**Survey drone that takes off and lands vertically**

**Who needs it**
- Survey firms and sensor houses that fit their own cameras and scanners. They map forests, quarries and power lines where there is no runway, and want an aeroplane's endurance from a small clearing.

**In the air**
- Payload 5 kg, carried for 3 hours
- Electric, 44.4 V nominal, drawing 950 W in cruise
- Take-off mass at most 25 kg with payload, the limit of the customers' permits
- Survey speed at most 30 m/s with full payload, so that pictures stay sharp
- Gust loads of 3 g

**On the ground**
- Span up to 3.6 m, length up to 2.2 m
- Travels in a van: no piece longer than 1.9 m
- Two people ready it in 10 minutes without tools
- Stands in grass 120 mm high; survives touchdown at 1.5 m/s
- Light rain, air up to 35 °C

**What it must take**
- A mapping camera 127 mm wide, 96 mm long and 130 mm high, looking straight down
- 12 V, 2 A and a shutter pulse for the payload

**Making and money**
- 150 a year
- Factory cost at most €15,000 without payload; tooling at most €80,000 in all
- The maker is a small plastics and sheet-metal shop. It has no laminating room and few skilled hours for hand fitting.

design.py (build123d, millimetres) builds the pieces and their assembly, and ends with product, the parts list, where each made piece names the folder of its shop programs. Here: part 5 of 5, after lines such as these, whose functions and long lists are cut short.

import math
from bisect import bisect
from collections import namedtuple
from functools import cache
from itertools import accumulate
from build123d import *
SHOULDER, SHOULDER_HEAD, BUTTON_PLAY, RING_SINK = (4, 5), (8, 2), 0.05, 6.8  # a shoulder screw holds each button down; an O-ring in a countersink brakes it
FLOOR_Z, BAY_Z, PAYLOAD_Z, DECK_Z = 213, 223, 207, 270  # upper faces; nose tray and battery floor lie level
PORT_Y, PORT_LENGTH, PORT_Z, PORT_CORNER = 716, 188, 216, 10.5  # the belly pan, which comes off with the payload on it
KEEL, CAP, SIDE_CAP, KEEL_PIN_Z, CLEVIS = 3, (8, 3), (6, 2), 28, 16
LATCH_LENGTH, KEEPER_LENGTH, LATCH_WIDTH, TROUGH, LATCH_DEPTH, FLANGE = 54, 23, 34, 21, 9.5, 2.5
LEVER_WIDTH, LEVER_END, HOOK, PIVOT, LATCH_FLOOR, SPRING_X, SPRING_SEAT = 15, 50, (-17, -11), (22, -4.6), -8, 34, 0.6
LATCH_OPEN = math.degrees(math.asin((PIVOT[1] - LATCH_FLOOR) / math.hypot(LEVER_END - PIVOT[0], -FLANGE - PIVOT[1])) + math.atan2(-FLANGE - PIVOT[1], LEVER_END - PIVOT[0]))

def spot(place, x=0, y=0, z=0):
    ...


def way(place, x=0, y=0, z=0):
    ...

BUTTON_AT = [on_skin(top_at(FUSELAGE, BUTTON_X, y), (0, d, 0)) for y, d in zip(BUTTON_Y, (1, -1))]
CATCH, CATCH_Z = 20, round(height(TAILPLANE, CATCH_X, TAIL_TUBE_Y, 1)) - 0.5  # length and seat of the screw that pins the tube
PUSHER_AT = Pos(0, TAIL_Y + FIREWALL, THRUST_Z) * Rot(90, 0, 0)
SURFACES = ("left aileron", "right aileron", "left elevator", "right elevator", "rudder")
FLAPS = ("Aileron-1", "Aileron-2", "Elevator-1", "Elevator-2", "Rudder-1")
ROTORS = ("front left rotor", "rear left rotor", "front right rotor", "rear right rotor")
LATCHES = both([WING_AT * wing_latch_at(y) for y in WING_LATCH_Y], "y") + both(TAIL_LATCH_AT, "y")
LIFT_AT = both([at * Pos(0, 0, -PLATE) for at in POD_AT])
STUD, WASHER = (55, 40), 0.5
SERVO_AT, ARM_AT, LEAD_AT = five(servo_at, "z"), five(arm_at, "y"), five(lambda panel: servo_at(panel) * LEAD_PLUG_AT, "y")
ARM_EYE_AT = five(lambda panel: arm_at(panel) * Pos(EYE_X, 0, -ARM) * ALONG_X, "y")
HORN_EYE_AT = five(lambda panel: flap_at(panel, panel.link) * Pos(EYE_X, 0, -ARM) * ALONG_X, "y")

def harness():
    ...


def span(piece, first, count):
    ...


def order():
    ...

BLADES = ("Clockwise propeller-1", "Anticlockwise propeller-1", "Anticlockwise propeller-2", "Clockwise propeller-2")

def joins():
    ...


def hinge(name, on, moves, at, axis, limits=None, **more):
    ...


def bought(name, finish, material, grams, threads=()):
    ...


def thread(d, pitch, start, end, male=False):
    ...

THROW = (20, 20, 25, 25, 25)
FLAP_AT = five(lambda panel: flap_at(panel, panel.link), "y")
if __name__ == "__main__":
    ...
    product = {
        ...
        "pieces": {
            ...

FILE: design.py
            "Button screw": bought("low-head shoulder screw M3, shoulder {} x {}, stainless, nylon patch DIN 267-28".format(*SHOULDER), "stainless steel", "stainless steel", 1.4, [thread(3, 0.5, (0, 0, 0), (0, 0, -4), True)]),
            "Catch screw": bought(f"knurled thumb screw DIN 464 M3 x {CATCH}, stainless, nylon patch DIN 267-28", "#55585c paint", "stainless steel", 4.3, [thread(3, 0.5, (0, 0, 0), (0, 0, -CATCH), True)]),
            # Screws and studs in metal threads carry a dry nylon locking patch: liquid thread lock would craze the skins.
            **{name: {"bought": size} for name, size in {
                "Hatch insert": "INSERT M4x6", "Button insert": "INSERT M3x4", "Stud insert": "INSERT M5x8", "Plate insert": "INSERT M4x6", "Bridge insert": "INSERT M3x4", "Friction ring": f"ORING {SHOULDER[0]}x1",
                "Front stud": f"ROD M5x{STUD[0]}", "Rear stud": f"ROD M5x{STUD[1]}", "Root pin": "ISO2338 6x30", "Tail pin": "ISO2338 4x20", "Key pin": "ISO2338 6x30", "Keel pin": f"ISO2338 4x{CLEVIS}", "Latch pin": "ISO2338 3x20",
                "Bridge screw": "ISO7380 M3x6", "Controller screw": "ISO7380 M3x6", "Tray screw": "ISO7380 M3x8", "Board screw": "ISO7380 M3x6", "Firewall screw": "ISO7380 M3x6", "Plate screw": "ISO7380 M4x8",
                "Pan screw": "ISO7380 M4x12", "Leg screw": "ISO4762 M3x25", "Lift motor screw": "ISO10642 M4x10", "Motor screw": "ISO4762 M4x10", "Propeller screw": "ISO4762 M3x18",
                "Tapping screw": "TAPPING 2.2x6.5", "Servo screw": "TAPPING 2.2x6.5", "Strut screw": "TAPPING 2.9x9.5", "Latch screw": "TAPPING 2.2x9.5", "Nut washer": "DIN137 M5"}.items()},
        },
        "bodies": {
            "airframe": ["Left shell-1"],  # with wings, booms, tail section, tailplanes and hatches, which come off by hand
            **{name: [f"Lift rotor-{m}", blade, f"Propeller cap-{m}", *span("Propeller screw", 4 * m - 3, 4)] for m, (name, blade) in enumerate(zip(ROTORS, BLADES), 1)},
            "pusher": ["Pusher rotor-1", "Pusher propeller-1", "Spinner nut-1"],
            **{name: [flap_, f"Horn-{n}", f"Link screw-{n + 5}"] for n, (name, flap_) in enumerate(zip(SURFACES, FLAPS), 1)},
            **{f"{name} arm": [f"Servo arm-{n}", f"Link screw-{n}"] for n, name in enumerate(SURFACES, 1)},
            **{f"{name} pushrod": [f"Pushrod-{n}"] for n, name in enumerate(SURFACES, 1)},
            **{f"lever {n}": [f"Latch lever-{n}"] for n in range(1, 7)},
            **{f"button {n}": [f"Turn button-{n}"] for n in (1, 2)},
        },
        "joins": joins(),
        "joints": [
            # The servos' ranges are set in the autopilot, and have no stops.
            *(hinge(name, "airframe", name, at, "z") for name, at in zip((*ROTORS, "pusher"), (*LIFT_AT, PUSHER_AT))),
            *(hinge(f"{name} servo", "airframe", f"{name} arm", at, "x", [-throw, throw]) for name, at, throw in zip(SURFACES, ARM_AT, THROW)),
            *(hinge(f"{name} link", f"{name} arm", f"{name} pushrod", at, "z") for name, at in zip(SURFACES, ARM_EYE_AT)),
            *(hinge(name, "airframe", name, at, "x") for name, at in zip(SURFACES, FLAP_AT)),
            *(hinge(f"latch {n}", "airframe", f"lever {n}", at * Pos(PIVOT[0], 0, PIVOT[1]), "y", [0, round(LATCH_OPEN, 1)]) for n, at in enumerate(LATCHES, 1)),
            *(hinge(f"turn button {n}", "airframe", f"button {n}", at, "z", holds_by=[f"Friction ring-{n}", f"Turn button-{n}"]) for n, at in enumerate(BUTTON_AT, 1)),
        ],
        "loops": [{"between": [f"{name} pushrod", name], "at": list(at.position), "axis": list(way(at, z=1))} for name, at in zip(SURFACES, HORN_EYE_AT)],
        "stops": [{"joint": f"latch {n}", "at": angle, "between": [f"Latch lever-{n}", f"Latch body-{n}"]} for n in range(1, 7) for angle in (0, round(LATCH_OPEN, 1))],
        "springs": [{"copy": f"Latch spring-{n}", "from": ["airframe", list(spot(at, SPRING_X, 0, LATCH_FLOOR - SPRING_SEAT))],
                     "to": [f"lever {n}", list(spot(at, SPRING_X, 0, SPRING_SEAT - FLANGE))]} for n, at in enumerate(LATCHES, 1)],
        "drives": [
            # Hovering with full payload takes about 2.2 N m of each lift motor. In cruise each controller brakes its rotor, and holds it along the boom by the index sensor;
            # in hover and on the ground the pusher's holds its blades level in the same way.
            *({"joint": name, "by": [f"Lift stator-{m}", f"Lift rotor-{m}"], "rated": 2.6, "peak": 4.1, "speed": 45000} for m, name in enumerate(ROTORS, 1)),
            {"joint": "pusher", "by": ["Pusher stator-1", "Pusher rotor-1"], "rated": 2.2, "peak": 4.5, "speed": 40000},
            *({"joint": f"{name} servo", "by": [f"Servo-{n}", f"Servo arm-{n}"], "rated": 0.4, "peak": 1.1, "speed": 400} for n, name in enumerate(SURFACES, 1)),
        ],
        "tools": [{"on": "Payload tray-1", "at": [0, PORT_Y, PAYLOAD_Z], "payload_kg": 5}],
        "carries": [{"on": ["Payload tray-1"], "newtons": 50}],
        "balances": True,
        # Battery rail, 44.4 V (36 to 50.4), 433 A peak: four packs, two in series twice, 217 A each, on 6 AWG leads through anti-spark plugs (the main disconnect) to the 500 A power module.
        #   Lift motors, about 32 A each in hover and 87 A for seconds: 8 AWG pair to each wing root and boom plug, 12 AWG to each 100 A controller;
        #     the motor's three phases, its index sensor and its thermistor end in one plug on the controller.
        #   Pusher, about 21 A in cruise and 85 A for seconds: 12 AWG pair through the tail plug to a fifth controller, its phases, index sensor and thermistor through the firewall to one plug.
        #   Distribution board, 3 A: two-core lead from a fused outlet; the current sensor has its own lead. A limiter holds surges to 57 V, and each converter has a fuse of its own.
        # 8 V, 3.5 A, three times from the board: left aileron and elevator; right aileron and elevator; rudder. A servo takes 1.6 A at stall.
        #   These rails run in the signal cables of the wing and tail plugs, which also carry the pulses of servos and controllers.
        #   The tail's cable has nine cores of 24 AWG, two of them in parallel as the return of its three servos.
        #   The controllers' pulse inputs are opto-isolated, so no motor current returns through a signal cable.
        # 5 V, 1 A, twice from the board: the autopilot's two inlets; it feeds the satellite receiver and the airspeed sensor, and sends its pulses to the board.
        #   The lead of inlet A has two more cores, which bring it the battery's current and voltage.
        # 12 V, 0.6 A, from the board: the radio alone. 12 V, 2 A, from another converter and fuse: the payload's socket, with the shutter pulse.
        # The arming switch and the radio's stop command cut the pulses to all five controllers.
        "cables": harness(),
        "order": order(),
        "show": [
            {"move": {name: 1440 * hand for name, hand in zip(ROTORS, (-1, 1, 1, -1))}, "seconds": 1.5, "steady": True},
            {"move": {**{name: 2880 * hand for name, hand in zip(ROTORS, (-1, 1, 1, -1))}, "pusher": -1080, **{f"{name} servo": throw for name, throw in zip(SURFACES, THROW)}}, "seconds": 1.5, "steady": True},
            {"move": {"pusher": -2880, **{f"{name} servo": -throw for name, throw in zip(SURFACES, THROW)}}, "seconds": 2, "steady": True},
            {"move": {"pusher": -3960, **{f"{name} servo": 0 for name in SURFACES}}, "seconds": 1, "steady": True},
        ],
        "spec": {"size": [3200, 1980, None], "grams": 20000,
                 "volts": 44.4, "watts": 950, "run_hours": 3, "use": "outdoor"},
    }
